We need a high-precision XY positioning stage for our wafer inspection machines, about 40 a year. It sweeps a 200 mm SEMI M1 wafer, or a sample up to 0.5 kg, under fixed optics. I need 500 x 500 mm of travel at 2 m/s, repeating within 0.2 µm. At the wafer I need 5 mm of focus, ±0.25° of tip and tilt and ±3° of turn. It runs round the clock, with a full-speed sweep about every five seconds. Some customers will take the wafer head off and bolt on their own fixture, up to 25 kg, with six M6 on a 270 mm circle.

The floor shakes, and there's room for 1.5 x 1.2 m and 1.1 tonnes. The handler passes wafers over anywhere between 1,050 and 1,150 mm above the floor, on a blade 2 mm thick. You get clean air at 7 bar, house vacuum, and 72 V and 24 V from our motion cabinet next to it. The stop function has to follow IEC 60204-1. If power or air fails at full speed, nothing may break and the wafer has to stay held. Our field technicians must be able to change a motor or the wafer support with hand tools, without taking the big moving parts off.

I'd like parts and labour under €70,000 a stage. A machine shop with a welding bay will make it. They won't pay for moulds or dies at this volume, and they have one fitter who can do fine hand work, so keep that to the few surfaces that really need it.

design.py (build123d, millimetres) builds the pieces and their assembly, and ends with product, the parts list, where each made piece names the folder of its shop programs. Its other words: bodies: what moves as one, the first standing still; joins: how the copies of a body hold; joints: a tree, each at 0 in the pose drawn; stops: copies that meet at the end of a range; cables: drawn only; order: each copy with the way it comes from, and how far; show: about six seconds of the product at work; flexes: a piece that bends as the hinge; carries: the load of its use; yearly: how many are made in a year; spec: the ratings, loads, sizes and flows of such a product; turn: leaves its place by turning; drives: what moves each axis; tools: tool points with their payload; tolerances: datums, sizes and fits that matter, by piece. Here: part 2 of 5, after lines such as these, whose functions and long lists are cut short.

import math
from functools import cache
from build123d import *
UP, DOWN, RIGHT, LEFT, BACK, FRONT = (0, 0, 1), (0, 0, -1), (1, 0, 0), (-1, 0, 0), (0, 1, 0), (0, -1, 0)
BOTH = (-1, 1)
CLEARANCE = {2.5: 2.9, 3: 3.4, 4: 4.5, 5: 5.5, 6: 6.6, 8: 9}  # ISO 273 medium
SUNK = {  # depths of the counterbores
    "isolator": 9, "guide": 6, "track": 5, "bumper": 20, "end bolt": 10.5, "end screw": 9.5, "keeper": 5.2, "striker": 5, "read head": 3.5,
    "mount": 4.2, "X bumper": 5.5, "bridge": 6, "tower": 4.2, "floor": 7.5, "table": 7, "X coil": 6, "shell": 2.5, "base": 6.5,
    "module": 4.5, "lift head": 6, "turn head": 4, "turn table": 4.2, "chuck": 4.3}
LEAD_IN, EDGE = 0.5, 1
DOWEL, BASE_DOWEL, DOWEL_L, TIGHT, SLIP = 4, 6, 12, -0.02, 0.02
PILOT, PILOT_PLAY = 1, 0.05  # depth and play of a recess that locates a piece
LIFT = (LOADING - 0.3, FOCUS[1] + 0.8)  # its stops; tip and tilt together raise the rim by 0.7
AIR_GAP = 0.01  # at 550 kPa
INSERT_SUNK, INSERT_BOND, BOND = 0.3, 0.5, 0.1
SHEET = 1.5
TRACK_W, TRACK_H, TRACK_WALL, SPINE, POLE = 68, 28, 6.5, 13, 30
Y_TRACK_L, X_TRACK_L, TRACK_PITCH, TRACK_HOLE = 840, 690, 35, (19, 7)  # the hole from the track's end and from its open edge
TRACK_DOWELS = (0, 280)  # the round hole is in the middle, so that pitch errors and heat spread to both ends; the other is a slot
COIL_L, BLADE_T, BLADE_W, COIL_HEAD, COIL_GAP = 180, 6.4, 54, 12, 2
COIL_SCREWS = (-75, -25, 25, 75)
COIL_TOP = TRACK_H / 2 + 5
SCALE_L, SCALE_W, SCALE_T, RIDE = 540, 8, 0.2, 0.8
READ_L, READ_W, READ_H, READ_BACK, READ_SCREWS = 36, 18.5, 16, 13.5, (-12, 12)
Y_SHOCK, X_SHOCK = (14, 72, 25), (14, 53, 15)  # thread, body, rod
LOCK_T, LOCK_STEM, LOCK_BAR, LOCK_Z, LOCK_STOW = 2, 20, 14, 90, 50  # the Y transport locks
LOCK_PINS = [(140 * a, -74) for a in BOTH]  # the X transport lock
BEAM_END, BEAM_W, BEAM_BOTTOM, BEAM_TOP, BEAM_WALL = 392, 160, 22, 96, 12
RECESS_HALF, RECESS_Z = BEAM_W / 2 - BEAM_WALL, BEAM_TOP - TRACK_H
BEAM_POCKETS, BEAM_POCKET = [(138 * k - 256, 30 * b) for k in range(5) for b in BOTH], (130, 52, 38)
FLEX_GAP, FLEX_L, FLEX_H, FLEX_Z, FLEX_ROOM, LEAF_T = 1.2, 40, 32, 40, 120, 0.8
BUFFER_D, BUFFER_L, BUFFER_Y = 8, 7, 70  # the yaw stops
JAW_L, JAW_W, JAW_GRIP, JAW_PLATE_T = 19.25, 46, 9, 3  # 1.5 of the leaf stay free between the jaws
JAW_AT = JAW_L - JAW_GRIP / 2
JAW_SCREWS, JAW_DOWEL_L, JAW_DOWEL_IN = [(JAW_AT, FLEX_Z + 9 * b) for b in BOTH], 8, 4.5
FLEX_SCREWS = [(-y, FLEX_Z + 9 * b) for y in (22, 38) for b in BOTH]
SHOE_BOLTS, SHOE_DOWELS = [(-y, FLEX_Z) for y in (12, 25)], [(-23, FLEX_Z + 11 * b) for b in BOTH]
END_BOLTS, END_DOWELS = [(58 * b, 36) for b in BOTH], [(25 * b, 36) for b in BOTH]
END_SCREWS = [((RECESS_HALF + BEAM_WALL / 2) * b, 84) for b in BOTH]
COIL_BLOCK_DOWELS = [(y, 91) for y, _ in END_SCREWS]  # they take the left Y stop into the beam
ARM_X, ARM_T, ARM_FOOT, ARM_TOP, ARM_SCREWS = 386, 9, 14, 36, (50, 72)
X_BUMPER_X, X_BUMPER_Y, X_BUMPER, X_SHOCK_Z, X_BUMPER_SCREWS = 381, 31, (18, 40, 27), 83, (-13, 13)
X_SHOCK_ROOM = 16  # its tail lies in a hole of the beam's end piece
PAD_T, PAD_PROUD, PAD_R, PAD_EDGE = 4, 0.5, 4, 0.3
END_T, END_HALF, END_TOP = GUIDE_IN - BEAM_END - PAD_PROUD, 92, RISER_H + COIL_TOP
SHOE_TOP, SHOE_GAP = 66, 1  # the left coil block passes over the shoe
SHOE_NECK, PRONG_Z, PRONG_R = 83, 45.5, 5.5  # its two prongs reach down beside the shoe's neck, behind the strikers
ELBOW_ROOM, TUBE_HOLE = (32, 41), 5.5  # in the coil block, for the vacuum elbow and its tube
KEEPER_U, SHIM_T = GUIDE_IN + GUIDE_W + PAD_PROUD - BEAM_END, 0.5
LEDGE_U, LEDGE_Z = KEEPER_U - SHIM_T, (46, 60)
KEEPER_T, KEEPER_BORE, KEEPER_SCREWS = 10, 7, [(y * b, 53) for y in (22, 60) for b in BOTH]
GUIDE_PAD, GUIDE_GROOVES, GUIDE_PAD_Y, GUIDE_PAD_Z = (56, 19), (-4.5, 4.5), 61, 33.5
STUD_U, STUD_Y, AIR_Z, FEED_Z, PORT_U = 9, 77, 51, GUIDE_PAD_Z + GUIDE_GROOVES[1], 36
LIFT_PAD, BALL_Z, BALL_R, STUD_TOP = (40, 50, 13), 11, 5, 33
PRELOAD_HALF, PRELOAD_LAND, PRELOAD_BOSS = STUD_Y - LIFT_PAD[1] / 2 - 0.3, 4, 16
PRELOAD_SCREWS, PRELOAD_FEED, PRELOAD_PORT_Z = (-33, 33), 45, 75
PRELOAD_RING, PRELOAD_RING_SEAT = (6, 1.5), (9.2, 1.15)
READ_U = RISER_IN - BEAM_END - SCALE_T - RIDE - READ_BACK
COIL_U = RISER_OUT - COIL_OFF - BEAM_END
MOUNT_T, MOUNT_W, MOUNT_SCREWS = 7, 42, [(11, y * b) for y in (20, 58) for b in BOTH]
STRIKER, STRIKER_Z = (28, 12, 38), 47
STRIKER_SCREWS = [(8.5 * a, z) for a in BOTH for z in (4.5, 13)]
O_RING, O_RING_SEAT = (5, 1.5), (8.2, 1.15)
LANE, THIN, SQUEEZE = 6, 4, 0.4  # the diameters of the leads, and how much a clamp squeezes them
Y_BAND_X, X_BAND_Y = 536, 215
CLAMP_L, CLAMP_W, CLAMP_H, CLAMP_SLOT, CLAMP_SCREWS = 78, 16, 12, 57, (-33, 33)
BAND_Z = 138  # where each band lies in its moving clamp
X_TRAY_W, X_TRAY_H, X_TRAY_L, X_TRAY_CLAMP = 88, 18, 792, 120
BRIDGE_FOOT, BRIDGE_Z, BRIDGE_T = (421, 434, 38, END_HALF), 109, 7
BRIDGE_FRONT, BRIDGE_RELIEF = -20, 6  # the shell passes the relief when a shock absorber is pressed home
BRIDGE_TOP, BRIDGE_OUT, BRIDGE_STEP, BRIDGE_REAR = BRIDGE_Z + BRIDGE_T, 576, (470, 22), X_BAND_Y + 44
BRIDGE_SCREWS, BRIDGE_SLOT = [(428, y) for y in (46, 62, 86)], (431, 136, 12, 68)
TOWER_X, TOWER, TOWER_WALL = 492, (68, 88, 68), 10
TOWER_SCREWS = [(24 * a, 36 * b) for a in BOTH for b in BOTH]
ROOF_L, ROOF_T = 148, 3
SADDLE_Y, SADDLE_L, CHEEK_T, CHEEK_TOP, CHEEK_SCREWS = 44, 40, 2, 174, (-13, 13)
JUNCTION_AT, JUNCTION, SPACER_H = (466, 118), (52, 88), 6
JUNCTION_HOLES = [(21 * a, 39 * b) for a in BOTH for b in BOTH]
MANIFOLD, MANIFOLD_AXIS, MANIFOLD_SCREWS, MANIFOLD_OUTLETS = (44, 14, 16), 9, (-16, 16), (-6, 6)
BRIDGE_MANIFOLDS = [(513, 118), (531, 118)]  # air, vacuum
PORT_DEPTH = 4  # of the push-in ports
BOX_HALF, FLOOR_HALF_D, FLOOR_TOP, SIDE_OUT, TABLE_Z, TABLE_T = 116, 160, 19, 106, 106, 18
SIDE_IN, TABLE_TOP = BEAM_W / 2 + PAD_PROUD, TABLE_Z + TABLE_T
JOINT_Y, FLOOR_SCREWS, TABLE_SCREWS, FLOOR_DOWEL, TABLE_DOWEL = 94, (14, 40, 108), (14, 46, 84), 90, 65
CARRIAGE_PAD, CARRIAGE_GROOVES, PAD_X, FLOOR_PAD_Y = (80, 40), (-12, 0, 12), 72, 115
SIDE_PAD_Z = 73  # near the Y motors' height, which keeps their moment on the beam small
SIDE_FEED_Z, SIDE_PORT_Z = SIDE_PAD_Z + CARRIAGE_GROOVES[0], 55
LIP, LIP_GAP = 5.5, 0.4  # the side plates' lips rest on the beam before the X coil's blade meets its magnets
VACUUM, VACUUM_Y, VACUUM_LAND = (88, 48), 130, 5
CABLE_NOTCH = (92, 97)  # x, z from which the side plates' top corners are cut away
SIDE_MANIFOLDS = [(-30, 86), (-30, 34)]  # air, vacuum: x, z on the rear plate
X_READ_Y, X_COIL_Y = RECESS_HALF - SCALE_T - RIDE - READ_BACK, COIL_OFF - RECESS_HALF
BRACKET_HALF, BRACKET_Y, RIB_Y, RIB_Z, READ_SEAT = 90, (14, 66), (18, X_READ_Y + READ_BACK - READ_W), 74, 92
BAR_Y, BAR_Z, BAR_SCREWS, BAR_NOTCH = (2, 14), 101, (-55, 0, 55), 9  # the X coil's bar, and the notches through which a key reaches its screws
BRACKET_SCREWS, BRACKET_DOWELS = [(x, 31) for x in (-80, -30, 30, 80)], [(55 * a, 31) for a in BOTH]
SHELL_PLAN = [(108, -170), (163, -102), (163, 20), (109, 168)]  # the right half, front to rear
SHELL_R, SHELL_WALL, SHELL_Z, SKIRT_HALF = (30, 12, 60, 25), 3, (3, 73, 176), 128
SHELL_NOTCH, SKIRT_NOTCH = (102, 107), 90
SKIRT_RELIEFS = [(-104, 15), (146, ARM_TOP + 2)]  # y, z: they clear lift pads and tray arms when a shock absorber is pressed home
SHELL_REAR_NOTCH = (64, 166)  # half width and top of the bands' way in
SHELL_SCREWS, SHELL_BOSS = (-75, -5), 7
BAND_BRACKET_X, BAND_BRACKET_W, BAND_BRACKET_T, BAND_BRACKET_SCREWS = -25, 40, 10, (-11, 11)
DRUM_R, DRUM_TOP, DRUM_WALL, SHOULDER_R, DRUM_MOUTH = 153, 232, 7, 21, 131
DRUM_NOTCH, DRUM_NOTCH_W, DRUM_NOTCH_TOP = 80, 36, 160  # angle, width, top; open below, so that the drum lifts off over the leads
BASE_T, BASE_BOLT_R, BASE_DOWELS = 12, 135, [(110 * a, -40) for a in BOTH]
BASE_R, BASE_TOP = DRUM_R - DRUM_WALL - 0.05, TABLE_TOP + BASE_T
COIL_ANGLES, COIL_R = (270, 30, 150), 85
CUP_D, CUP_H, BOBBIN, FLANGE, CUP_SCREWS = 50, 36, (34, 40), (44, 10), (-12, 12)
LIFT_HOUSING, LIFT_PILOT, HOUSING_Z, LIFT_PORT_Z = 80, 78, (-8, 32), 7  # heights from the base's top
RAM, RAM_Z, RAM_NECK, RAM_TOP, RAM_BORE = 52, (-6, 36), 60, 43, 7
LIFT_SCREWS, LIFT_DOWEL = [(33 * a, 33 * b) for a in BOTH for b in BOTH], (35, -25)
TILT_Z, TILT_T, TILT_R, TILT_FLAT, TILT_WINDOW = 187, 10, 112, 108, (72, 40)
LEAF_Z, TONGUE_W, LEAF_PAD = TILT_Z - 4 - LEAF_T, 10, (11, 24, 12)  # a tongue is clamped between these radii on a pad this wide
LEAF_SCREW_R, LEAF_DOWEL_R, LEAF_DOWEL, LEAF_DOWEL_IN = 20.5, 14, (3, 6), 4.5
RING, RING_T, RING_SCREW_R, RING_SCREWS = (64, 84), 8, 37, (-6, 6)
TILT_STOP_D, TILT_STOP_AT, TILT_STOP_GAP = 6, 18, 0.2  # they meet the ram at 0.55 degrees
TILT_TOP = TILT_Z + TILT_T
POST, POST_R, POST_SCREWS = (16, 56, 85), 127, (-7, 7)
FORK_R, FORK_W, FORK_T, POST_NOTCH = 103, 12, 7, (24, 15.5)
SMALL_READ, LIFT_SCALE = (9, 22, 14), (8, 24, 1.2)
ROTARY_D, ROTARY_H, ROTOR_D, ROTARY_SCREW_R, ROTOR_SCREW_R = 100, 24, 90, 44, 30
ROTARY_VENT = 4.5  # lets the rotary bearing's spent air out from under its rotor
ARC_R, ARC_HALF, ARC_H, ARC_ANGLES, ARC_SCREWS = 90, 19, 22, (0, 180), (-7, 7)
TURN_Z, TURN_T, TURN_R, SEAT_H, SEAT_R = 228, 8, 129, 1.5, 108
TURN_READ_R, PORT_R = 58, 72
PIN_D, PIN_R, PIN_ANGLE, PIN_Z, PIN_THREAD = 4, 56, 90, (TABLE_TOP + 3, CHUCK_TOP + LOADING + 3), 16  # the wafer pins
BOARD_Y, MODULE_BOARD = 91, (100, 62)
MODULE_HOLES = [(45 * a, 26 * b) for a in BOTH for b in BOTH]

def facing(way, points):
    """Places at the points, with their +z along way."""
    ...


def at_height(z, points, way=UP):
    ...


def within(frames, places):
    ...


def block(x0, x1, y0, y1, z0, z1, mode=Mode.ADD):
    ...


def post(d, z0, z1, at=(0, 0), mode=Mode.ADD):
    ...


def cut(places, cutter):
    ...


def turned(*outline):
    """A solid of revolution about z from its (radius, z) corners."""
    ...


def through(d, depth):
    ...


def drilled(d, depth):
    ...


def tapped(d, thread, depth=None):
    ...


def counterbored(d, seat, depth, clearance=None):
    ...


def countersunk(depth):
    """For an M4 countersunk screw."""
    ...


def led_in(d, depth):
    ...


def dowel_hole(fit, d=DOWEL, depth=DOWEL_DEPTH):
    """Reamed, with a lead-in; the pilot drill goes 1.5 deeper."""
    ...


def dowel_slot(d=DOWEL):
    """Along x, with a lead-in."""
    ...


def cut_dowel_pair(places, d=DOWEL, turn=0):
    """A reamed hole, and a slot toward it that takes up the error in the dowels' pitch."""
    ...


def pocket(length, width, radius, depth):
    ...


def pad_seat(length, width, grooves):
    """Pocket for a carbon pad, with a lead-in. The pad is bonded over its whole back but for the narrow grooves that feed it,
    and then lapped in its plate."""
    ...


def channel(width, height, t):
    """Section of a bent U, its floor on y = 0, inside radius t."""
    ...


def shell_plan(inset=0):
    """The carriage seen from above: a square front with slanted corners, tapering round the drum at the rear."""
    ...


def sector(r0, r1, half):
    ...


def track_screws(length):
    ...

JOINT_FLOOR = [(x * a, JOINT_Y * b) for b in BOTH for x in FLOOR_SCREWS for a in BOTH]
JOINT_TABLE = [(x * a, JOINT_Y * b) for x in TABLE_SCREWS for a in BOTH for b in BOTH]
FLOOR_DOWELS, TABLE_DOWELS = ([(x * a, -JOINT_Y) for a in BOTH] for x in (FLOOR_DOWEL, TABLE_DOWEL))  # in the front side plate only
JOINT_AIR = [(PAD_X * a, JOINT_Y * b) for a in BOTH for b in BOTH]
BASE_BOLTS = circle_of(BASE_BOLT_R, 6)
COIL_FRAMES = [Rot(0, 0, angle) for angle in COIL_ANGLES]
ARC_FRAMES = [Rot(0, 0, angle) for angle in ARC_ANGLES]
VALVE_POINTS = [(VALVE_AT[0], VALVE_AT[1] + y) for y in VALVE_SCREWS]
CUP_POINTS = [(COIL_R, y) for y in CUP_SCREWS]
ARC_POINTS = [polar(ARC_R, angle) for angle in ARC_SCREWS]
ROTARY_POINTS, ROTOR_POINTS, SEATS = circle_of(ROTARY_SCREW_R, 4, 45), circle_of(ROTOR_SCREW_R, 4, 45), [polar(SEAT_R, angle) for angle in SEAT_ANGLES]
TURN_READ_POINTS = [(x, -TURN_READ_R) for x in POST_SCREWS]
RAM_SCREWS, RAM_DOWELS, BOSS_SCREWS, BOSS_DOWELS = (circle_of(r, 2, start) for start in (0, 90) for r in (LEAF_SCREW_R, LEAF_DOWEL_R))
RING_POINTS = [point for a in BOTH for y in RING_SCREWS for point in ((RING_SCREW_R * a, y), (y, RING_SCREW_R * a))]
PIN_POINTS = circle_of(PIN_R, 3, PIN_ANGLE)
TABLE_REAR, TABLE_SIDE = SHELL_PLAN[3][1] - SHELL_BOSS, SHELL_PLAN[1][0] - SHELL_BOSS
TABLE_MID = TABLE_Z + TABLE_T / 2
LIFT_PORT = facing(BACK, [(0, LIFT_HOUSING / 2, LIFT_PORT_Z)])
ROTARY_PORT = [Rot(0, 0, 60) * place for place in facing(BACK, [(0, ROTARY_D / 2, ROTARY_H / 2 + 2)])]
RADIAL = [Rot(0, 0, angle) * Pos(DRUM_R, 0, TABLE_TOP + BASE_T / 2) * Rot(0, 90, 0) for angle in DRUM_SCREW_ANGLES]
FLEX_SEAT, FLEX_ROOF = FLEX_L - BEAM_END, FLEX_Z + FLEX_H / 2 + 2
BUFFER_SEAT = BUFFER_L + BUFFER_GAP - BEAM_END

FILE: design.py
def make_beam(stock=0):
    half, spine = BEAM_W / 2 - AIR_GAP + stock, SPINE / 2 - RECESS_HALF
    with BuildPart() as beam:
        block(FLEX_GAP - BEAM_END, BEAM_END, -half, half, BEAM_BOTTOM, BEAM_TOP)
        chamfer(beam.edges().filter_by(Axis.Z), EDGE + stock)
        block(-BEAM_END, BEAM_END, -RECESS_HALF, RECESS_HALF, RECESS_Z, BEAM_TOP, Mode.SUBTRACT)
        cut(at_height(BEAM_BOTTOM, BEAM_POCKETS, DOWN), pocket(*BEAM_POCKET[:2], 9, BEAM_POCKET[2]))
        cut(at_height(BEAM_BOTTOM, [(-BEAM_END, 0)], DOWN), pocket(2 * FLEX_L, FLEX_ROOM, 9, FLEX_ROOF - BEAM_BOTTOM))
        cut(at_height(RECESS_Z, [(x, spine) for x in track_screws(X_TRACK_L)]), tapped(4, 9))
        cut(at_height(RECESS_Z, [(x, spine) for x in TRACK_DOWELS]), dowel_hole(TIGHT))
        cut(at_height(RECESS_Z, [(X_BUMPER_X, X_BUMPER_Y + y) for y in X_BUMPER_SCREWS]), tapped(5, 11))
        cut(at_height(RECESS_Z, [(-X_BUMPER_X, X_BUMPER_Y + y) for y in X_BUMPER_SCREWS]), through(5, RECESS_Z - FLEX_ROOF))
        cut(facing(LEFT, [(FLEX_SEAT, y, z) for y, z in FLEX_SCREWS]), tapped(6, 15))
        cut(facing(RIGHT, [(BEAM_END, y, z) for y, z in END_BOLTS]), tapped(8, 18.5))
        cut(facing(RIGHT, [(BEAM_END, y, z) for y, z in END_SCREWS]) + facing(LEFT, [(FLEX_GAP - BEAM_END, y, z) for y, z in END_SCREWS]), tapped(5, 12))
        cut(facing(LEFT, [(FLEX_GAP - BEAM_END, BUFFER_Y * b, FLEX_Z) for b in BOTH]), drilled(BUFFER_D + BOND, BUFFER_SEAT + BEAM_END - FLEX_GAP))
        cut(at_height(BEAM_TOP, LOCK_PINS), drilled(CLEARANCE[5], 14))
        cut(facing(RIGHT, [(BEAM_END, y, z) for y, z in END_DOWELS]) + facing(LEFT, [(FLEX_GAP - BEAM_END, y, z) for y, z in COIL_BLOCK_DOWELS]), dowel_hole(TIGHT))
        cut(facing(BACK, [(ARM_X * a, half, z) for a in BOTH for z in ARM_SCREWS]), tapped(4, 8 + stock))
    return beam.part


def make_yaw_flexure():
    """An upright leaf: soft about z, stiff in every other way."""
    with BuildPart() as leaf:
        with BuildSketch():
            RectangleRounded(FLEX_L - 2 * (JAW_L - JAW_GRIP), FLEX_H, 2)
            with Locations(*[((FLEX_L / 2 - x) * a, z - FLEX_Z) for x, z in JAW_SCREWS for a in BOTH]):
                Circle(CLEARANCE[4] / 2, mode=Mode.SUBTRACT)
            with Locations(*[((FLEX_L / 2 - JAW_AT) * a, 0) for a in BOTH]):
                Circle((DOWEL + SLIP) / 2, mode=Mode.SUBTRACT)
        extrude(amount=LEAF_T)
    return leaf.part


def jaw(width):
    """Its foot is x = 0, and the leaf lies on its -y side."""
    with BuildPart() as part:
        block(0, JAW_L, LEAF_T / 2, width, FLEX_Z - FLEX_H / 2, FLEX_Z + FLEX_H / 2)
        cut(facing(FRONT, [(x, LEAF_T / 2, z) for x, z in JAW_SCREWS]), tapped(4, 10))
        cut(facing(FRONT, [(JAW_AT, LEAF_T / 2, FLEX_Z)]), dowel_hole(TIGHT, depth=JAW_DOWEL_IN + 0.5))
    return part.part


def make_shoe_jaw():
    with BuildPart() as part:
        add(jaw(FLEX_H))
        cut(facing(LEFT, [(0, -y, z) for y, z in SHOE_BOLTS]), through(6, JAW_L))
        cut(facing(LEFT, [(0, -y, z) for y, z in SHOE_DOWELS]), dowel_hole(TIGHT))
    return part.part


def make_beam_jaw():
    with BuildPart() as part:
        add(jaw(JAW_W))
        cut(facing(LEFT, [(0, -y, z) for y, z in FLEX_SCREWS]), through(CLEARANCE[6], JAW_L))
    return part.part


def make_jaw_plate():
    with BuildPart() as plate:
        with BuildSketch():
            RectangleRounded(JAW_GRIP, FLEX_H, 1)
            with Locations((0, 0), *[(0, z - FLEX_Z) for _, z in JAW_SCREWS]):
                Circle(CLEARANCE[4] / 2, mode=Mode.SUBTRACT)
        extrude(amount=JAW_PLATE_T)
    return plate.part


STATIONS = [STUD_Y * b for b in BOTH]
STRIKER_FRAMES = [Pos(END_T / 2, END_HALF * b, STRIKER_Z) * Rot(0, 0, 90 + 90 * b) for b in BOTH]
STRIKER_HOLES = within(STRIKER_FRAMES, facing(FRONT, [(x, 0, z) for x, z in STRIKER_SCREWS]))
GUIDE_PADS = [(GUIDE_PAD_Y * b, GUIDE_PAD_Z) for b in BOTH]


def beam_end(d, bolts, dowels, turn, top, ledge_half):
    """What shoe and end block share; x is u. Each air station feeds a lift pad through its hollow stud."""
    with BuildPart() as end:
        block(0, END_T, -END_HALF, END_HALF, BEAM_BOTTOM, top)
        block(0, LEDGE_U, -ledge_half, ledge_half, *LEDGE_Z)
        cut(facing(RIGHT, [(END_T, y, z) for y, z in bolts]), counterbored(d, SUNK["end bolt"], END_T))
        cut_dowel_pair(facing(LEFT, [(0, y, z) for y, z in dowels]), turn=turn)
        cut(at_height(LEDGE_Z[1], [(READ_U, y) for y in READ_SCREWS]), tapped(3, 9))
        cut(at_height(BEAM_BOTTOM, [(STUD_U, y) for y in STATIONS], DOWN), tapped(8, 13.5, AIR_Z + 3 - BEAM_BOTTOM))
        cut(at_height(BEAM_BOTTOM, [(STUD_U, y) for y in PRELOAD_SCREWS], DOWN), tapped(4, 10.5))
        cut(at_height(LEDGE_Z[1], [(PORT_U, y) for y in STATIONS]), tapped(5, 5.5, LEDGE_Z[1] - AIR_Z))
    return end.part


def cut_coil_seat(rear):
    """The holes that end block and coil block share; rear is the sign of y at the stage's rear."""
    cut(at_height(END_TOP, MOUNT_SCREWS), tapped(4, 9))
    cut(facing(RIGHT, [(END_T, y, z) for y, z in END_SCREWS]), counterbored(5, SUNK["end screw"], END_T + FLEX_GAP))
    cut(facing(RIGHT, [(END_T, X_BUMPER_Y * rear, X_SHOCK_Z)]), through(X_SHOCK_ROOM, END_T + FLEX_GAP))
    cut(facing((0, rear, 0), [(END_T / 2, END_HALF * rear, LOCK_Z)]), tapped(5, 10))


def shoe_outline(gap=0):
    """Seen along the beam: a neck between two shoulders. With a gap, it is the room that the coil block leaves round it."""
    neck, half = SHOE_NECK + gap, END_HALF - SHOE_GAP + gap
    shoulder, top = PRONG_Z - SHOE_GAP + gap, SHOE_TOP + gap
    side = [(half, BEAM_BOTTOM), (half, shoulder), (neck, shoulder), (neck, top)]
    with BuildSketch() as outline:
        Polygon(*side, *[(-y, z) for y, z in side[::-1]], align=None)
        fillet(outline.vertices().group_by(Axis.Y)[-1], PRONG_R - SHOE_GAP + gap)
        fillet([v for v in outline.vertices().group_by(Axis.Y)[1] if abs(v.X) < half - 1], PRONG_R - gap)
    return Plane.YZ.offset(-FLEX_GAP) * outline.sketch


def make_shoe():
    """Guides the beam's left end; neither motor nor shock absorber pushes on it."""
    with BuildPart() as shoe:
        add(beam_end(6, SHOE_BOLTS, SHOE_DOWELS, 90, SHOE_TOP, SHOE_NECK))
        extrude(shoe_outline(), amount=FLEX_GAP + LEDGE_U, mode=Mode.INTERSECT)
        cut(facing(RIGHT, [(END_T, y, z) for y, z in GUIDE_PADS]), pad_seat(*GUIDE_PAD, GUIDE_GROOVES))
        cut(facing(RIGHT, [(LEDGE_U, y, AIR_Z) for y in STATIONS]), drilled(4.2, LEDGE_U - STUD_U))
        cut(facing(RIGHT, [(END_T - PAD_T, y, FEED_Z) for y in STATIONS]), drilled(2.5, END_T - PAD_T - STUD_U))
        cut(facing(RIGHT, [(LEDGE_U, y, z) for y, z in KEEPER_SCREWS]), tapped(5, 9))
        cut(at_height(SHOE_TOP, [(STUD_U, -PRELOAD_FEED)]), tapped(5, 6, SHOE_TOP - BEAM_BOTTOM))  # vacuum
    return shoe.part


def make_coil_block():
    """Dowelled and screwed to the beam's left end astride the shoe, so that the left motor and shock absorbers push the beam itself and spare the yaw leaf; x is u."""
    with BuildPart() as carrier:
        block(-FLEX_GAP, END_T, -END_HALF, END_HALF, PRONG_Z, END_TOP)
        extrude(shoe_outline(SHOE_GAP), amount=FLEX_GAP + END_T, mode=Mode.SUBTRACT)
        cut(facing(LEFT, [(-FLEX_GAP, 7 - PRELOAD_FEED - ELBOW_ROOM[0] / 2, SHOE_TOP - 7)]), pocket(*ELBOW_ROOM, 6.5, FLEX_GAP + STUD_U + 6))
        cut(facing(FRONT, [(STUD_U, -END_HALF, SHOE_TOP + TEE_Z)]), through(TUBE_HOLE, END_HALF - PRELOAD_FEED))
        cut(STRIKER_HOLES, tapped(3, 6.5, END_HALF - SHOE_NECK - SHOE_GAP))
        cut_dowel_pair(facing(LEFT, [(-FLEX_GAP, y, z) for y, z in COIL_BLOCK_DOWELS[::-1]]))
        cut_coil_seat(-1)
    return carrier.part


def make_end_block():
    with BuildPart() as end:
        add(beam_end(8, END_BOLTS, END_DOWELS, 0, END_TOP, END_HALF))
        cut(facing(RIGHT, [(LEDGE_U, y, AIR_Z) for y in STATIONS]), tapped(5, 6.5, LEDGE_U - STUD_U))  # plugged
        cut(at_height(BEAM_BOTTOM, [(STUD_U, PRELOAD_FEED)], DOWN), drilled(5.5, PRELOAD_PORT_Z - BEAM_BOTTOM))  # vacuum
        cut(facing(RIGHT, [(END_T, PRELOAD_FEED, PRELOAD_PORT_Z)]), tapped(5, 6, END_T - STUD_U))
        cut(STRIKER_HOLES, tapped(3, 6.5))
        cut_coil_seat(1)
    return end.part


def make_preload_block():
    """Vacuum in its pocket pulls the beam's end down with 210 N. It fills the room between the two lift pads, and so keeps them from turning."""
    width, _, height = LIFT_PAD
    with BuildPart() as preload:
        block(-width / 2, width / 2, -PRELOAD_HALF, PRELOAD_HALF, 0, height)
        block(-PRELOAD_BOSS / 2, PRELOAD_BOSS / 2, -PRELOAD_HALF, PRELOAD_HALF, height, BEAM_BOTTOM)
        cut(at_height(0, [(0, 0)], DOWN), pocket(width - 2 * PRELOAD_LAND, 2 * (PRELOAD_HALF - PRELOAD_LAND), 6.5, PAD_PROUD))
        cut(at_height(PAD_PROUD, [(0, y) for y in PRELOAD_SCREWS], DOWN), countersunk(BEAM_BOTTOM))
        cut(at_height(BEAM_BOTTOM, [(0, PRELOAD_FEED)]), through(*PRELOAD_RING_SEAT))
        cut(at_height(BEAM_BOTTOM, [(0, PRELOAD_FEED)]), through(3.5, BEAM_BOTTOM))
    return preload.part


def make_keeper_shim():
    """Lapped to the measured rail and pads: it sets the air gap of the Y guide."""
    middle = sum(LEDGE_Z) / 2
    with BuildPart() as shim:
        with BuildSketch():
            RectangleRounded(2 * END_HALF, LEDGE_Z[1] - LEDGE_Z[0], 1)
            with Locations(*[(y, z - middle) for y, z in KEEPER_SCREWS]):
                Circle(CLEARANCE[5] / 2, mode=Mode.SUBTRACT)
            with Locations(*[(y, AIR_Z - middle) for y in STATIONS]):
                Circle(O_RING_SEAT[0] / 2, mode=Mode.SUBTRACT)
        extrude(amount=SHIM_T)
    return shim.part


def make_keeper():
    """Reaches down behind the guide rail; its pads preload the shoe's. It lies on its shim at x = 0."""
    with BuildPart() as keeper:
        block(0, KEEPER_T, -END_HALF, END_HALF, BEAM_BOTTOM, LEDGE_Z[1])
        cut(facing(LEFT, [(0, y, z) for y, z in GUIDE_PADS]), pad_seat(*GUIDE_PAD, GUIDE_GROOVES))
        cut(facing(RIGHT, [(KEEPER_T, y, z) for y, z in KEEPER_SCREWS]), counterbored(5, SUNK["keeper"], KEEPER_T))
        cut(facing(LEFT, [(0, y, AIR_Z) for y in STATIONS]), through(O_RING_SEAT[0], O_RING_SEAT[1] - SHIM_T))
        cut(facing(LEFT, [(0, y, z) for y in STATIONS for z in (AIR_Z, FEED_Z)]), drilled(2.5, KEEPER_BORE))
        cut(at_height(LEDGE_Z[1], [(KEEPER_BORE, y) for y in STATIONS]), tapped(3, 5, LEDGE_Z[1] - FEED_Z + 1.5))  # plugged
    return keeper.part


def make_carbon_pad(length, width):
    """Its back is z = 0."""
    with BuildPart() as pad:
        with BuildSketch():
            RectangleRounded(length, width, PAD_R)
        extrude(amount=PAD_T)
        chamfer(pad.edges().group_by(Axis.Z)[-1], PAD_EDGE)
    return pad.part


def make_lift_pad():
    with BuildPart() as pad:
        with BuildSketch():
            RectangleRounded(*LIFT_PAD[:2], 2)
        extrude(amount=LIFT_PAD[2])
        chamfer(pad.edges().group_by(Axis.Z)[-1], EDGE)
        with Locations((0, 0, BALL_Z)):
            Sphere(BALL_R + 0.03, mode=Mode.SUBTRACT)
        for b in BOTH:
            cut(facing((0, b, 0), [(11 * a, LIFT_PAD[1] / 2 * b, 7) for a in BOTH]), through(4, 1.5))  # plugged ports
    return pad.part


def make_ball_stud():
    with BuildPart() as stud:
        with Locations((0, 0, BALL_Z)):
            Sphere(BALL_R)
        post(8, BALL_Z + 2, STUD_TOP)
        post(2.5, 0, STUD_TOP, mode=Mode.SUBTRACT)
        for a in BOTH:
            block(3.5 * a, 5 * a, -4, 4, BALL_Z + 3.6, BEAM_BOTTOM - 4, Mode.SUBTRACT)  # flats: a thin spanner sets the beam's height
    return stud.part


def make_striker():
    """Meets the shock absorber; its back is y = 0."""
    width, t, height = STRIKER
    with BuildPart() as striker:
        with BuildSketch(Plane.XZ):
            RectangleRounded(width, height, 2)
        extrude(amount=t)
        chamfer(striker.edges().group_by(Axis.Y)[0], EDGE)
        cut(facing(FRONT, [(x, -t, z) for x, z in STRIKER_SCREWS]), counterbored(3, SUNK["striker"], t))
    return striker.part


def make_coil_mount():
    with BuildPart() as mount:
        with BuildSketch():
            RectangleRounded(MOUNT_W, 2 * END_HALF, 2, align=(Align.MIN, Align.CENTER))
        extrude(amount=MOUNT_T)
        cut(at_height(MOUNT_T, MOUNT_SCREWS + [(COIL_U, y) for y in COIL_SCREWS]), counterbored(4, SUNK["mount"], MOUNT_T))
        cut(at_height(MOUNT_T, [(x - BEAM_END, y) for x, y in BRIDGE_SCREWS]), through(5, MOUNT_T))
    return mount.part


def make_x_bumper_block():
    length, width, height = X_BUMPER
    with BuildPart() as bumper:
        with BuildSketch():
            RectangleRounded(length, width, 2)
        extrude(amount=height)
        chamfer(bumper.edges().group_by(Axis.Z)[-1], EDGE)
        cut(at_height(height, [(0, y) for y in X_BUMPER_SCREWS]), counterbored(5, SUNK["X bumper"], height))
        cut(facing(RIGHT, [(length / 2, 0, X_SHOCK_Z - RECESS_Z)]), through(X_SHOCK[0], length))  # M14 x 1
    return bumper.part


ARM_L = X_BAND_Y + X_TRAY_W / 2 - BEAM_W / 2


def make_tray_arm():
    """Screwed to the beam's rear flank at y = 0."""
    with BuildPart() as arm:
        with BuildSketch(Plane.YZ) as side:
            top = ARM_SCREWS[1] + 8
            Polygon((0, BEAM_BOTTOM), (ARM_L, BEAM_BOTTOM), (ARM_L, ARM_TOP), (ARM_FOOT, ARM_TOP), (ARM_FOOT, top), (0, top), align=None)
            fillet(side.vertices().sort_by_distance((ARM_FOOT, ARM_TOP, 0))[0], 9)
        extrude(amount=ARM_T / 2, both=True)
        cut(facing(BACK, [(0, ARM_FOOT, z) for z in ARM_SCREWS]), through(CLEARANCE[4], ARM_FOOT))
        cut(at_height(ARM_TOP, [(0, X_BAND_Y - BEAM_W / 2 + y) for y in CLAMP_SCREWS]), tapped(4, 8.5))
    return arm.part


def make_x_tray():
    with BuildPart() as tray:
        extrude(Plane.YZ * channel(X_TRAY_W, X_TRAY_H, SHEET), amount=X_TRAY_L / 2, both=True)
        cut(at_height(SHEET, [(ARM_X * a, y) for a in BOTH for y in CLAMP_SCREWS]), through(CLEARANCE[4], SHEET))
        cut(at_height(SHEET, [(X_TRAY_CLAMP, y) for y in CLAMP_SCREWS]), through(6.4, SHEET))  # clinch nuts
    return tray.part


def from_bridge(points, about=(0, 0)):
    """Points of the beam's plan, counted from the bridge plate's inner edge."""
    return [(about[0] + x - BRIDGE_FOOT[0], about[1] + y) for x, y in points]


def make_bridge_plate():
    """Reaches over the right track and carries all that the bands hang on."""
    inner, foot_out, front, foot_rear = BRIDGE_FOOT
    outline = [(inner, front), (inner + BRIDGE_RELIEF, front - 2 * BRIDGE_RELIEF), (inner + BRIDGE_RELIEF, BRIDGE_FRONT), (BRIDGE_STEP[0], BRIDGE_FRONT), BRIDGE_STEP,
               (BRIDGE_OUT, BRIDGE_STEP[1]), (BRIDGE_OUT, SADDLE_Y + SADDLE_L),
               (TOWER_X + TOWER[0] / 2 + 4, X_BAND_Y - TOWER[1] / 2), (TOWER_X + TOWER[0] / 2 + 4, BRIDGE_REAR), (inner, BRIDGE_REAR)]
    with BuildPart() as plate:
        with BuildSketch(Plane.XY.offset(BRIDGE_Z)) as plan:
            Polygon(*from_bridge(outline), align=None)
            fillet(plan.vertices().filter_by(lambda v: v.X > 1), 9)
        extrude(amount=BRIDGE_T)
        block(0, foot_out - inner, front, foot_rear, END_TOP + MOUNT_T, BRIDGE_Z)
        cut(at_height(BRIDGE_TOP, from_bridge([BRIDGE_SLOT[:2]])), pocket(*BRIDGE_SLOT[2:], 5.5, BRIDGE_T))
        cut(at_height(BRIDGE_TOP, from_bridge(BRIDGE_SCREWS)), counterbored(5, SUNK["bridge"], BRIDGE_TOP - END_TOP))
        cut(at_height(BRIDGE_Z, from_bridge(TOWER_SCREWS, (TOWER_X, X_BAND_Y)), DOWN), counterbored(4, SUNK["tower"], BRIDGE_T))
        cut(at_height(BRIDGE_TOP, from_bridge([(x, 0) for x in CLAMP_SCREWS], (Y_BAND_X, SADDLE_Y))), through(5, BRIDGE_T))
        cut(at_height(BRIDGE_TOP, from_bridge(JUNCTION_HOLES, JUNCTION_AT) + from_bridge([(x, y + dy) for x, y in BRIDGE_MANIFOLDS for dy in MANIFOLD_SCREWS])), through(3, BRIDGE_T))
    return plate.part


def make_tower():
    length, width, height = TOWER
    with BuildPart() as tower:
        Box(length, width, height, align=(Align.CENTER, Align.CENTER, Align.MIN))
        block(-length, length, -CLAMP_SLOT / 2, CLAMP_SLOT / 2, height - LANE + SQUEEZE, height, Mode.SUBTRACT)
        cut(at_height(0, [(0, 0)], DOWN), pocket(length - TOWER_WALL, CLAMP_SLOT + 5, 9, height - LANE - TOWER_WALL))  # lightening
        cut(at_height(height, TOWER_SCREWS), tapped(4, 9))
        cut(at_height(0, TOWER_SCREWS, DOWN), tapped(4, 11))
    return tower.part


def make_tower_roof():
    with BuildPart() as roof:
        with BuildSketch():
            RectangleRounded(ROOF_L, TOWER[1], 3)
            with Locations(*TOWER_SCREWS):
                Circle(CLEARANCE[4] / 2, mode=Mode.SUBTRACT)
        extrude(amount=ROOF_T)
    return roof.part


SADDLE_H = BAND_Z - BRIDGE_TOP


def make_band_saddle():
    with BuildPart() as saddle:
        Box(CLAMP_L, SADDLE_L, SADDLE_H, align=(Align.CENTER, Align.CENTER, Align.MIN))
        cut(at_height(SADDLE_H, [(x, 0) for x in CLAMP_SCREWS]), through(CLEARANCE[5], SADDLE_H))
        cut(facing(LEFT, [(-CLAMP_L / 2, y, SADDLE_H / 2) for y in CHEEK_SCREWS]), tapped(4, 8))
    return saddle.part


CHEEK_H = CHEEK_TOP - BRIDGE_TOP
CHEEK_SIDE = [(30, 2), (30, CHEEK_H), (-22, CHEEK_H), (-22, CHEEK_H - 12), (-50, CHEEK_H - 26), (-50, CHEEK_H - 32), (-22, CHEEK_H - 38), (-22, 2)]


def make_band_cheek():
    """Guides the band out of its clamp and roofs it. The saddle's side is x = 0."""
    with BuildPart() as cheek:
        with BuildSketch(Plane(origin=(CLAMP_L - CHEEK_T, 60, CHEEK_H), x_dir=LEFT, z_dir=FRONT)):
            add(channel(2 * CLAMP_L, CHEEK_H, CHEEK_T))
        extrude(amount=120)
        with BuildSketch(Plane.YZ.offset(-CHEEK_T)):
            Polygon(*CHEEK_SIDE, align=None)
        extrude(amount=CLAMP_L, mode=Mode.INTERSECT)
        cut(facing(RIGHT, [(0, y, SADDLE_H / 2) for y in CHEEK_SCREWS]), through(CLEARANCE[4], CHEEK_T))
    return cheek.part


MANIFOLD_ENDS = [place for a in BOTH for place in facing((a, 0, 0), [(MANIFOLD[0] / 2 * a, 0, MANIFOLD_AXIS)])]
MANIFOLD_BRANCHES = at_height(MANIFOLD[2] + 4, [(x, 0) for x in MANIFOLD_OUTLETS])


def make_manifold():
    """Push-in manifold: 6 mm in and out at its ends, two 4 mm branches on top."""
    length, width, height = MANIFOLD
    with BuildPart() as manifold:
        Box(length, width, height, align=(Align.CENTER, Align.CENTER, Align.MIN))
        chamfer(manifold.edges().filter_by(Axis.X).group_by(Axis.Z)[-1], EDGE)
        for x in MANIFOLD_OUTLETS:
            post(8, height, height + 4, (x, 0))
        cut(at_height(height, [(x, 0) for x in MANIFOLD_SCREWS]), through(CLEARANCE[3], height))
        cut(MANIFOLD_ENDS, through(LANE, PORT_DEPTH))
        cut(MANIFOLD_BRANCHES, through(THIN, PORT_DEPTH))
    return manifold.part


def make_blanking_plug(d):
    """Shuts a push-in port, whose mouth is z = 0."""
    return turned((0, -PORT_DEPTH), (d / 2, -PORT_DEPTH), (d / 2, 4), (d / 2 + 1, 4), (d / 2 + 1, 10), (0, 10))


TEE_Z, TEE_HALF = 8, 10


def make_fitting(ends):
    """Push-in tee or elbow for 4 mm tube, M5."""
    with BuildPart() as fitting:
        with BuildSketch():
            RegularPolygon(4, 6, major_radius=False)
        extrude(amount=3)
        post(5, -3.5, TEE_Z)
        with Locations(*facing(RIGHT, [(-TEE_HALF if ends == 2 else -4, 0, TEE_Z)])):
            Cylinder(4, TEE_HALF + (TEE_HALF if ends == 2 else 4), align=(Align.CENTER, Align.CENTER, Align.MIN))
        cut(facing(RIGHT, [(TEE_HALF, 0, TEE_Z)]), through(4.1, TEE_HALF * ends + (ends == 1) * 2))
        post(2.5, -3.5, TEE_Z, mode=Mode.SUBTRACT)
    return fitting.part


# Carriage

FLOOR_PADS = [(PAD_X * a, FLOOR_PAD_Y * b) for a in BOTH for b in BOTH]
VACUUM_POINTS = [(0, VACUUM_Y * b) for b in BOTH]


def make_carriage_floor():
    """Passes under the beam. The pads are lapped level with the ground land round each vacuum pocket."""
    height = FLOOR_TOP - PAD_PROUD
    with BuildPart() as floor:
        with BuildSketch(Plane.XY.offset(PAD_PROUD)):
            Rectangle(2 * BOX_HALF, 2 * FLOOR_HALF_D)
        extrude(amount=height)
        extrude(Plane.XY.offset(PAD_PROUD) * shell_plan(SHELL_WALL + 2), amount=height, mode=Mode.INTERSECT)
        with BuildSketch():
            with Locations(*VACUUM_POINTS):
                RectangleRounded(VACUUM[0] + 2 * VACUUM_LAND, VACUUM[1] + 2 * VACUUM_LAND, 9 + VACUUM_LAND)
        extrude(amount=PAD_PROUD)
        cut(at_height(0, VACUUM_POINTS, DOWN), pocket(*VACUUM, 9, PAD_PROUD))
        cut([place * Rot(0, 0, 90) for place in at_height(PAD_PROUD, FLOOR_PADS, DOWN)], pad_seat(*CARRIAGE_PAD, CARRIAGE_GROOVES))
        cut(at_height(FLOOR_TOP, [(56 * a, 0) for a in BOTH]), pocket(102, 140, 9, 11))
        cut(at_height(PAD_PROUD, JOINT_FLOOR, DOWN), counterbored(5, SUNK["floor"], height))
        cut_dowel_pair(at_height(FLOOR_TOP, FLOOR_DOWELS))
        cut(at_height(FLOOR_TOP, JOINT_AIR), through(*O_RING_SEAT))
        cut(at_height(FLOOR_TOP, JOINT_AIR), through(2.5, height))
        cut(at_height(FLOOR_TOP, VACUUM_POINTS), tapped(5, 6, FLOOR_TOP))
    return floor.part

def make_side_plate():
    """The rear one; the row of joint screws is y = 0. Only the front one gets dowels: the rear one is pushed against the beam
    over a 0.02 foil and then screwed, which sets the air gap of the X guide."""
    inner, outer = SIDE_IN - JOINT_Y, SIDE_OUT - JOINT_Y
    with BuildPart() as plate:
        block(-BOX_HALF, BOX_HALF, inner, outer, FLOOR_TOP, TABLE_Z)
        for a in BOTH:
            block(CABLE_NOTCH[0] * a, BOX_HALF * a, inner, outer, CABLE_NOTCH[1], TABLE_Z, Mode.SUBTRACT)
        fillet([e for e in plate.edges().filter_by(Axis.Y) if abs(e.center().X) < BOX_HALF - 1 and e.center().Z < TABLE_Z - 1], 6.5)
        block(-CABLE_NOTCH[0], CABLE_NOTCH[0], inner - LIP, inner, BEAM_TOP + LIP_GAP, TABLE_Z)
        block(-BOX_HALF, BOX_HALF, inner - LIP, inner, FLOOR_TOP, BEAM_BOTTOM - LIP_GAP)
        for x in BAR_SCREWS:  # the front plate's notches pass the coil bar's screws and their key
            block(x - BAR_NOTCH / 2, x + BAR_NOTCH / 2, inner - LIP - 1, outer + 1, BEAM_TOP + LIP_GAP, TABLE_Z, Mode.SUBTRACT)
        cut(facing(FRONT, [(PAD_X * a, inner, SIDE_PAD_Z) for a in BOTH]), pad_seat(*CARRIAGE_PAD, CARRIAGE_GROOVES))
        cut(facing(BACK, [(PAD_X * a, outer, SIDE_PORT_Z) for a in BOTH]), tapped(5, 6, outer))
        cut(facing(FRONT, [(PAD_X * a, inner, SIDE_FEED_Z) for a in BOTH]), drilled(2.5, -inner))
        cut(at_height(FLOOR_TOP, [(PAD_X * a, 0) for a in BOTH], DOWN), drilled(4.5, SIDE_FEED_Z + 1.5 - FLOOR_TOP))
        cut(at_height(FLOOR_TOP, [(x * a, 0) for x in FLOOR_SCREWS for a in BOTH], DOWN), tapped(5, 11))
        cut(at_height(TABLE_Z, [(x * a, 0) for x in TABLE_SCREWS for a in BOTH]), tapped(5, 11))
        cut(at_height(FLOOR_TOP, [(FLOOR_DOWEL * a, 0) for a in BOTH], DOWN), dowel_hole(TIGHT))
        cut(at_height(TABLE_Z, [(TABLE_DOWEL * a, 0) for a in BOTH]), dowel_hole(TIGHT))
        cut(facing(BACK, [(x + dx, outer, z) for x, z in SIDE_MANIFOLDS for dx in MANIFOLD_SCREWS]), tapped(3, 6))
    return plate.part


def make_carriage_table():
    """Payload face: six M6 on a 270 circle and two dowel holes."""
    with BuildPart() as table:
        with BuildSketch(Plane.XY.offset(TABLE_Z)):
            add(shell_plan(SHELL_BOSS))
            with Locations(*[((BOX_HALF + 50) * a, -SKIRT_NOTCH - 42) for a in BOTH]):
                RectangleRounded(100, 100, 9, mode=Mode.SUBTRACT)  # the shell's skirt passes here
        extrude(amount=TABLE_T)
        cut(at_height(TABLE_TOP, JOINT_TABLE + BRACKET_SCREWS), counterbored(5, SUNK["table"], TABLE_T))
        for pair in (TABLE_DOWELS, BRACKET_DOWELS):
            cut_dowel_pair(at_height(TABLE_Z, pair, DOWN))
        cut(at_height(TABLE_TOP, LOCK_PINS), through(5, TABLE_T))  # M5 screws here dip into the beam and lock X for transport
        cut(at_height(TABLE_TOP, BASE_DOWELS), dowel_hole(TIGHT, BASE_DOWEL))
        cut(at_height(TABLE_TOP, BASE_BOLTS), through(6, TABLE_T))
        for a in BOTH:
            cut(facing((a, 0, 0), [(TABLE_SIDE * a, y, TABLE_MID) for y in SHELL_SCREWS]), tapped(4, 8))
        cut(facing(BACK, [(BAND_BRACKET_X + x, TABLE_REAR, TABLE_MID) for x in BAND_BRACKET_SCREWS]), tapped(5, 12))
    return table.part


def make_coil_bracket():
    """Hangs under the table with the X coil and read head; its rib backs the head and meets the shock absorbers."""
    seat = RECESS_Z + COIL_TOP
    with BuildPart() as bracket:
        block(-BRACKET_HALF, BRACKET_HALF, *BRACKET_Y, READ_SEAT, TABLE_Z)
        block(-BRACKET_HALF, BRACKET_HALF, BRACKET_Y[0], RIB_Y[0], seat, TABLE_Z)
        block(-BRACKET_HALF, BRACKET_HALF, *RIB_Y, RIB_Z, TABLE_Z)
        cut(facing(FRONT, [(x, BRACKET_Y[0], BAR_Z) for x in BAR_SCREWS]), tapped(4, 9))
        cut(at_height(TABLE_Z, BRACKET_SCREWS), tapped(5, 11))
        cut(at_height(TABLE_Z, BRACKET_DOWELS), dowel_hole(TIGHT))
        cut(at_height(READ_SEAT, [(x, X_READ_Y) for x in READ_SCREWS], DOWN), tapped(3, 9))
    return bracket.part


def make_coil_bar():
    """Carries the X coil. It is pushed up against the table and screwed to the bracket from the front, so that the coil comes out with the wafer head on."""
    seat = RECESS_Z + COIL_TOP
    with BuildPart() as bar:
        block(1 - COIL_L / 2, COIL_L / 2 - 1, *BAR_Y, seat, TABLE_Z)
        cut(at_height(TABLE_Z, [(x, X_COIL_Y) for x in COIL_SCREWS]), counterbored(4, SUNK["X coil"], TABLE_Z - seat))
        cut(facing(FRONT, [(x, BAR_Y[0], BAR_Z) for x in BAR_SCREWS]), through(CLEARANCE[4], BAR_Y[1] - BAR_Y[0]))
    return bar.part


def make_band_bracket():
    """Screwed to the table's rear edge at y = 0."""
    reach = X_BAND_Y + CLAMP_L / 2 - TABLE_REAR
    with BuildPart() as bracket:
        block(-BAND_BRACKET_W / 2, BAND_BRACKET_W / 2, 0, BAND_BRACKET_T, TABLE_Z + 2, BAND_Z)
        block(-BAND_BRACKET_W / 2, BAND_BRACKET_W / 2, 0, reach, BAND_Z - BAND_BRACKET_T, BAND_Z)
        cut(facing(FRONT, [(x, 0, TABLE_MID) for x in BAND_BRACKET_SCREWS]), through(CLEARANCE[5], BAND_BRACKET_T))
        cut(at_height(BAND_Z, [(0, X_BAND_Y - TABLE_REAR + y) for y in CLAMP_SCREWS]), through(5, BAND_BRACKET_T))
    return bracket.part


def shell_body(wall):
    """The shell's outside, or with wall its inside."""
    bottom, waist, top = SHELL_Z
    with BuildPart() as body:
        extrude(Plane.XY.offset(waist + wall) * shell_plan(wall), amount=top - waist - 2 * wall)
        with BuildSketch(Plane.XY.offset(bottom - wall)) as skirt:
            add(shell_plan(wall))
            Rectangle(2 * (SKIRT_HALF - wall), 400, mode=Mode.INTERSECT)
            fillet([v for v in skirt.vertices() if abs(abs(v.X) - SKIRT_HALF + wall) < 0.01], 20 - wall)
        extrude(amount=waist - bottom + 2 * wall)
        if not wall:
            fillet(body.edges().group_by(Axis.Z)[-1], 2.5)
    return body.part


def make_carriage_shell():
    side, bottom = SHELL_PLAN[1][0], SHELL_Z[0]
    with BuildPart() as shell:
        add(shell_body(0))
        add(shell_body(SHELL_WALL), mode=Mode.SUBTRACT)
        for a in BOTH:
            for y in SHELL_SCREWS:
                block(TABLE_SIDE * a, (side - 1) * a, y - 9, y + 9, SHELL_NOTCH[1], TABLE_TOP - 1)
            cut(facing((a, 0, 0), [(side * a, y, TABLE_MID) for y in SHELL_SCREWS]), counterbored(4, SUNK["shell"], SHELL_BOSS))
            block((SKIRT_HALF + 0.01) * a, (side + 1) * a, -SHELL_NOTCH[0], SHELL_NOTCH[0], 0, SHELL_NOTCH[1], Mode.SUBTRACT)
        block(-side - 1, side + 1, -SKIRT_NOTCH, SHELL_NOTCH[0] + 8, 0, SHELL_NOTCH[1], Mode.SUBTRACT)
        for y, z in SKIRT_RELIEFS:
            block(-side, side, 0, y, 0, z, Mode.SUBTRACT)
        cut(facing(BACK, [(0, SHELL_PLAN[3][1] + 1, bottom)]), pocket(2 * SHELL_REAR_NOTCH[0], 2 * (SHELL_REAR_NOTCH[1] - bottom), 10, SHELL_WALL + 2))
        post(2 * DRUM_R + 1.2, SHELL_Z[2] - SHELL_WALL, SHELL_Z[2] + 1, mode=Mode.SUBTRACT)
    return shell.part


# Wafer module

def make_module_base():
    with BuildPart() as base:
        post(2 * BASE_R, TABLE_TOP, BASE_TOP)
        chamfer(base.edges().group_by(Axis.Z)[-1], EDGE)
        cut(at_height(BASE_TOP, [(0, 0)]), led_in(LIFT_PILOT + PILOT_PLAY, BASE_T))
        cut(at_height(BASE_TOP, [LIFT_DOWEL]), dowel_hole(TIGHT))
        cut(within(COIL_FRAMES, at_height(BASE_TOP, [(COIL_R, 0)])), through(CUP_D + PILOT_PLAY, PILOT))
        cut(within(COIL_FRAMES, at_height(BASE_TOP, [(POST_R, 0)])), pocket(POST[0] + PILOT_PLAY, POST[1] + 10, 4, PILOT))
        cut(at_height(BASE_TOP, PIN_POINTS), through(PIN_D, BASE_T))  # M4
        cut(at_height(BASE_TOP, BASE_BOLTS), counterbored(6, SUNK["base"], BASE_T))
        cut_dowel_pair(at_height(TABLE_TOP, BASE_DOWELS, DOWN), BASE_DOWEL)
        cut(at_height(TABLE_TOP, LIFT_SCREWS, DOWN), counterbored(4, SUNK["module"], BASE_T))
        cut(within(COIL_FRAMES, at_height(TABLE_TOP, CUP_POINTS + [(POST_R, y) for y in POST_SCREWS], DOWN)), counterbored(4, SUNK["module"], BASE_T))
        cut(at_height(BASE_TOP, [(x, BOARD_Y + y) for x, y in MODULE_HOLES] + VALVE_POINTS), tapped(3, 7))
        cut([place * Pos(0, 0, BASE_R - DRUM_R) for place in RADIAL], tapped(4, 11))
    return base.part


def make_drum():
    bore = DRUM_R - DRUM_WALL
    with BuildPart() as drum:
        with BuildSketch(Plane.XZ) as section:
            Polygon((bore + EDGE, TABLE_TOP), (DRUM_R, TABLE_TOP), (DRUM_R, DRUM_TOP), (DRUM_MOUTH, DRUM_TOP), (DRUM_MOUTH, DRUM_TOP - DRUM_WALL),
                    (bore, DRUM_TOP - DRUM_WALL), (bore, TABLE_TOP + EDGE), align=None)
            fillet(section.vertices().sort_by_distance((DRUM_R, DRUM_TOP, 0))[0], SHOULDER_R)
            fillet(section.vertices().sort_by_distance((bore, DRUM_TOP - DRUM_WALL, 0))[0], SHOULDER_R - DRUM_WALL)
        revolve(axis=Axis.Z)
        cut(RADIAL, countersunk(DRUM_WALL + 1))
        with Locations(Rot(0, 0, DRUM_NOTCH)):
            block(DRUM_MOUTH, DRUM_R + 1, -DRUM_NOTCH_W / 2, DRUM_NOTCH_W / 2, TABLE_TOP, DRUM_NOTCH_TOP, Mode.SUBTRACT)
    return drum.part


def make_wafer_pin():
    """Stands still while the chuck sinks, and so lifts the wafer for the handler's blade. Its thread sets its height."""
    with BuildPart() as pin:
        post(PIN_D, 0, PIN_Z[1] - PIN_Z[0])
        chamfer(pin.edges().filter_by(GeomType.CIRCLE), LEAD_IN)
    return pin.part


def make_lift_housing():
    with BuildPart() as housing:
        with BuildSketch():
            RectangleRounded(LIFT_HOUSING, LIFT_HOUSING, 2)
        extrude(amount=HOUSING_Z[1])
        post(LIFT_PILOT, HOUSING_Z[0], 0)
        block(-RAM / 2 - AIR_GAP, RAM / 2 + AIR_GAP, -RAM / 2 - AIR_GAP, RAM / 2 + AIR_GAP, *HOUSING_Z, Mode.SUBTRACT)
        cut(at_height(0, LIFT_SCREWS, DOWN), through(4, 11))
        cut([Pos(*LIFT_DOWEL) * Rot(0, 0, math.degrees(math.atan2(*LIFT_DOWEL[::-1]))) * Rot(180, 0, 0)], dowel_slot())
        cut(LIFT_PORT, through(5, 6))
    return housing.part


def make_lift_ram():
    """Two pads carry the gimbal leaf; two bores pass the screws of its other tongues."""
    (start, end, width), top = LEAF_PAD, LEAF_Z - BASE_TOP
    with BuildPart() as ram:
        block(-RAM / 2, RAM / 2, -RAM / 2, RAM / 2, *RAM_Z)
        post(RAM_NECK, RAM_Z[1], RAM_TOP)
        block(-RAM / 2, RAM / 2, -RAM / 2, RAM / 2, RAM_Z[0], RAM_TOP, Mode.INTERSECT)  # the flats run on over the neck, which sinks into the housing
        for a in BOTH:
            block(start * a, end * a, -width / 2, width / 2, RAM_TOP, top)
        cut(at_height(top, RAM_SCREWS), through(3, 8))
        cut(at_height(top, RAM_DOWELS), dowel_hole(TIGHT, LEAF_DOWEL[0], LEAF_DOWEL_IN + 0.5))
        cut(at_height(RAM_TOP, BOSS_SCREWS), through(RAM_BORE, RAM_TOP - RAM_Z[0]))
    return ram.part


def make_gimbal_leaf():
    """Four tongues in one plane, so that the axes of tip and tilt cross and side loads only stretch and shear the leaf.
    The pair along x is dowelled to the ram, the pair along y to the tilt plate; each twists between its pad and the ring."""
    with BuildPart() as leaf:
        with BuildSketch() as flat:
            Circle(RING[1] / 2)
            Circle(RING[0] / 2, mode=Mode.SUBTRACT)
            with PolarLocations(LEAF_PAD[0], 4):
                Rectangle(RING_SCREW_R - LEAF_PAD[0], TONGUE_W, align=(Align.MIN, Align.CENTER))
            fillet([v for v in flat.vertices() if abs(min(abs(v.X), abs(v.Y)) - TONGUE_W / 2) < 0.01], 2)
            with Locations(*RAM_SCREWS, *BOSS_SCREWS, *RING_POINTS):
                Circle(CLEARANCE[3] / 2, mode=Mode.SUBTRACT)
            with Locations(*RAM_DOWELS, *BOSS_DOWELS):
                Circle((LEAF_DOWEL[0] + SLIP) / 2, mode=Mode.SUBTRACT)
        extrude(amount=LEAF_T)
    return leaf.part


def make_gimbal_ring():
    inside, outside = RING[0] / 2, RING[1] / 2
    with BuildPart() as ring:
        add(turned((inside, 0), (outside, 0), (outside, RING_T), (inside, RING_T)))
        cut(at_height(RING_T, RING_POINTS), through(3, RING_T))
    return ring.part


def make_voice_coil_magnet():
    gap = (BOBBIN[0] / 2 - 1, BOBBIN[1] / 2 + 1)
    with BuildPart() as cup:
        add(turned((0, 0), (CUP_D / 2, 0), (CUP_D / 2, CUP_H), (gap[1], CUP_H), (gap[1], 10), (gap[0], 10), (gap[0], CUP_H), (0, CUP_H)))
        cut(at_height(0, [(0, y) for y in CUP_SCREWS], DOWN), through(4, 11))
    return cup.part


VOICE_COIL_H = TILT_Z - BASE_TOP + 2 * PILOT


def make_voice_coil():
    top, flange, under = VOICE_COIL_H, FLANGE[0] / 2, VOICE_COIL_H - FLANGE[1]
    with BuildPart() as coil:
        add(turned((0, top), (flange, top), (flange, under), (BOBBIN[1] / 2, under), (BOBBIN[1] / 2, 18), (BOBBIN[0] / 2, 18), (BOBBIN[0] / 2, under), (0, under)))
        cut(at_height(top, [(0, y) for y in CUP_SCREWS]), through(4, 9))
    return coil.part


SMALL_READ_Z = TILT_Z + TILT_T / 2 - BASE_TOP


def make_encoder_post():
    """Stands in a recess of the base; the read head sits upright on its -x face. Two forks round the tilt plate's rim end the lift."""
    t, width, height = POST
    with BuildPart() as upright:
        block(-t / 2, t / 2, -width / 2, width / 2, -PILOT, height)
        cut(facing(RIGHT, [(t / 2, 0, height)]), pocket(POST_NOTCH[0], 2 * POST_NOTCH[1], 6.5, t))
        for b in BOTH:
            for c, travel in zip(BOTH, LIFT):
                face = SMALL_READ_Z + TILT_T / 2 * c + travel
                block(FORK_R - POST_R, 0, (width / 2 - FORK_W) * b, width / 2 * b, face, face + FORK_T * c)
        cut(at_height(-PILOT, [(0, y) for y in POST_SCREWS], DOWN), tapped(4, 11.5))
        cut(facing(RIGHT, [(t / 2, 0, SMALL_READ_Z + z) for z in POST_SCREWS]), counterbored(3, SUNK["lift head"], t))
    return upright.part


def make_small_read_head(height):
    """It looks along +z and is screwed from below."""
    with BuildPart() as head:
        Box(SMALL_READ[1], SMALL_READ[2], height, align=(Align.CENTER, Align.CENTER, Align.MIN))
        cut(at_height(height, [(0, 0)]), pocket(8, 6, 1, 0.5))
        cut(at_height(0, [(x, 0) for x in POST_SCREWS], DOWN), through(3, 8))
    return head.part


def make_tilt_plate():
    """Four studs round its middle meet the ram, so that a push on the chuck closes none of the gaps at coils, scales and drum."""
    (start, end, width), seat = LEAF_PAD, LEAF_Z + LEAF_T
    with BuildPart() as plate:
        with BuildSketch(Plane.XY.offset(TILT_Z)):
            Circle(TILT_R)
            with PolarLocations(TILT_FLAT, 3, COIL_ANGLES[0]):
                Rectangle(TILT_R, TILT_R, align=(Align.MIN, Align.CENTER), mode=Mode.SUBTRACT)  # flats for the scales
            with PolarLocations(TILT_WINDOW[0], 3, PIN_ANGLE):
                Circle(TILT_WINDOW[1] / 2, mode=Mode.SUBTRACT)
        extrude(amount=TILT_T)
        for b in BOTH:
            block(-width / 2, width / 2, start * b, end * b, seat, TILT_Z)
            for a in BOTH:
                post(TILT_STOP_D, BASE_TOP + RAM_TOP + TILT_STOP_GAP, TILT_Z, (TILT_STOP_AT * a, TILT_STOP_AT * b))
        cut(at_height(seat, BOSS_SCREWS, DOWN), tapped(3, 8))
        cut(at_height(seat, BOSS_DOWELS, DOWN), dowel_hole(TIGHT, LEAF_DOWEL[0], LEAF_DOWEL_IN + 0.5))
        cut(within(COIL_FRAMES, at_height(TILT_Z, [(COIL_R, 0)], DOWN)), through(FLANGE[0] + PILOT_PLAY, PILOT))
        cut(within(COIL_FRAMES, at_height(TILT_TOP, CUP_POINTS)), counterbored(4, SUNK["module"], TILT_T))
        cut(at_height(TILT_Z, ROTARY_POINTS, DOWN) + within(ARC_FRAMES, at_height(TILT_Z, ARC_POINTS, DOWN)), counterbored(4, SUNK["module"], TILT_T))
        cut(at_height(TILT_Z, TURN_READ_POINTS, DOWN), counterbored(3, SUNK["turn head"], TILT_T))
        cut(at_height(TILT_TOP, [(0, 0)]), through(ROTARY_VENT, TILT_T))
    return plate.part


def make_rotary_stator():
    with BuildPart() as stator:
        add(turned((35 + 0.5, 0), (ROTARY_D / 2, 0), (ROTARY_D / 2, ROTARY_H), (25 + AIR_GAP, ROTARY_H), (25 + AIR_GAP, 8 + AIR_GAP), (35 + 0.5, 8 + AIR_GAP)))
        cut(at_height(0, ROTARY_POINTS, DOWN), through(4, 9))
        cut(ROTARY_PORT, through(5, 6))
    return stator.part


def make_rotary_rotor():
    top, rim = TURN_Z + PILOT - TILT_TOP, ROTOR_D / 2 - 0.02
    with BuildPart() as rotor:
        add(turned((12, 2), (35, 2), (35, 8), (25, 8), (25, ROTARY_H + AIR_GAP), (rim, ROTARY_H + AIR_GAP), (rim, top - LEAD_IN), (rim - LEAD_IN, top), (12, top)))
        cut(at_height(top, ROTOR_POINTS), through(4, 7.5))
    return rotor.part


def make_arc_magnet():
    with BuildPart() as yoke:
        extrude(sector(ARC_R - 12, ARC_R + 12, ARC_HALF), amount=ARC_H)
        extrude(Plane.XY.offset(9) * sector(ARC_R - 3.5, ARC_R + 3.5, ARC_HALF + 1), amount=ARC_H, mode=Mode.SUBTRACT)
        cut(at_height(0, ARC_POINTS, DOWN), through(4, 8))
    return yoke.part


def make_arc_coil():
    top = TURN_Z - TILT_TOP
    with BuildPart() as coil:
        extrude(Plane.XY.offset(ARC_H + 1) * sector(ARC_R - 6, ARC_R + 6, ARC_HALF - 5), amount=top - ARC_H - 1)
        extrude(Plane.XY.offset(10) * sector(ARC_R - 2.75, ARC_R + 2.75, ARC_HALF - 5), amount=ARC_H - 9)
        cut(at_height(top, ARC_POINTS), through(4, 7.8))
    return coil.part


def make_arc_scale():
    with BuildPart() as strip:
        extrude(sector(TURN_READ_R - 4, TURN_READ_R + 4, 12), amount=-SCALE_T)
    return strip.part
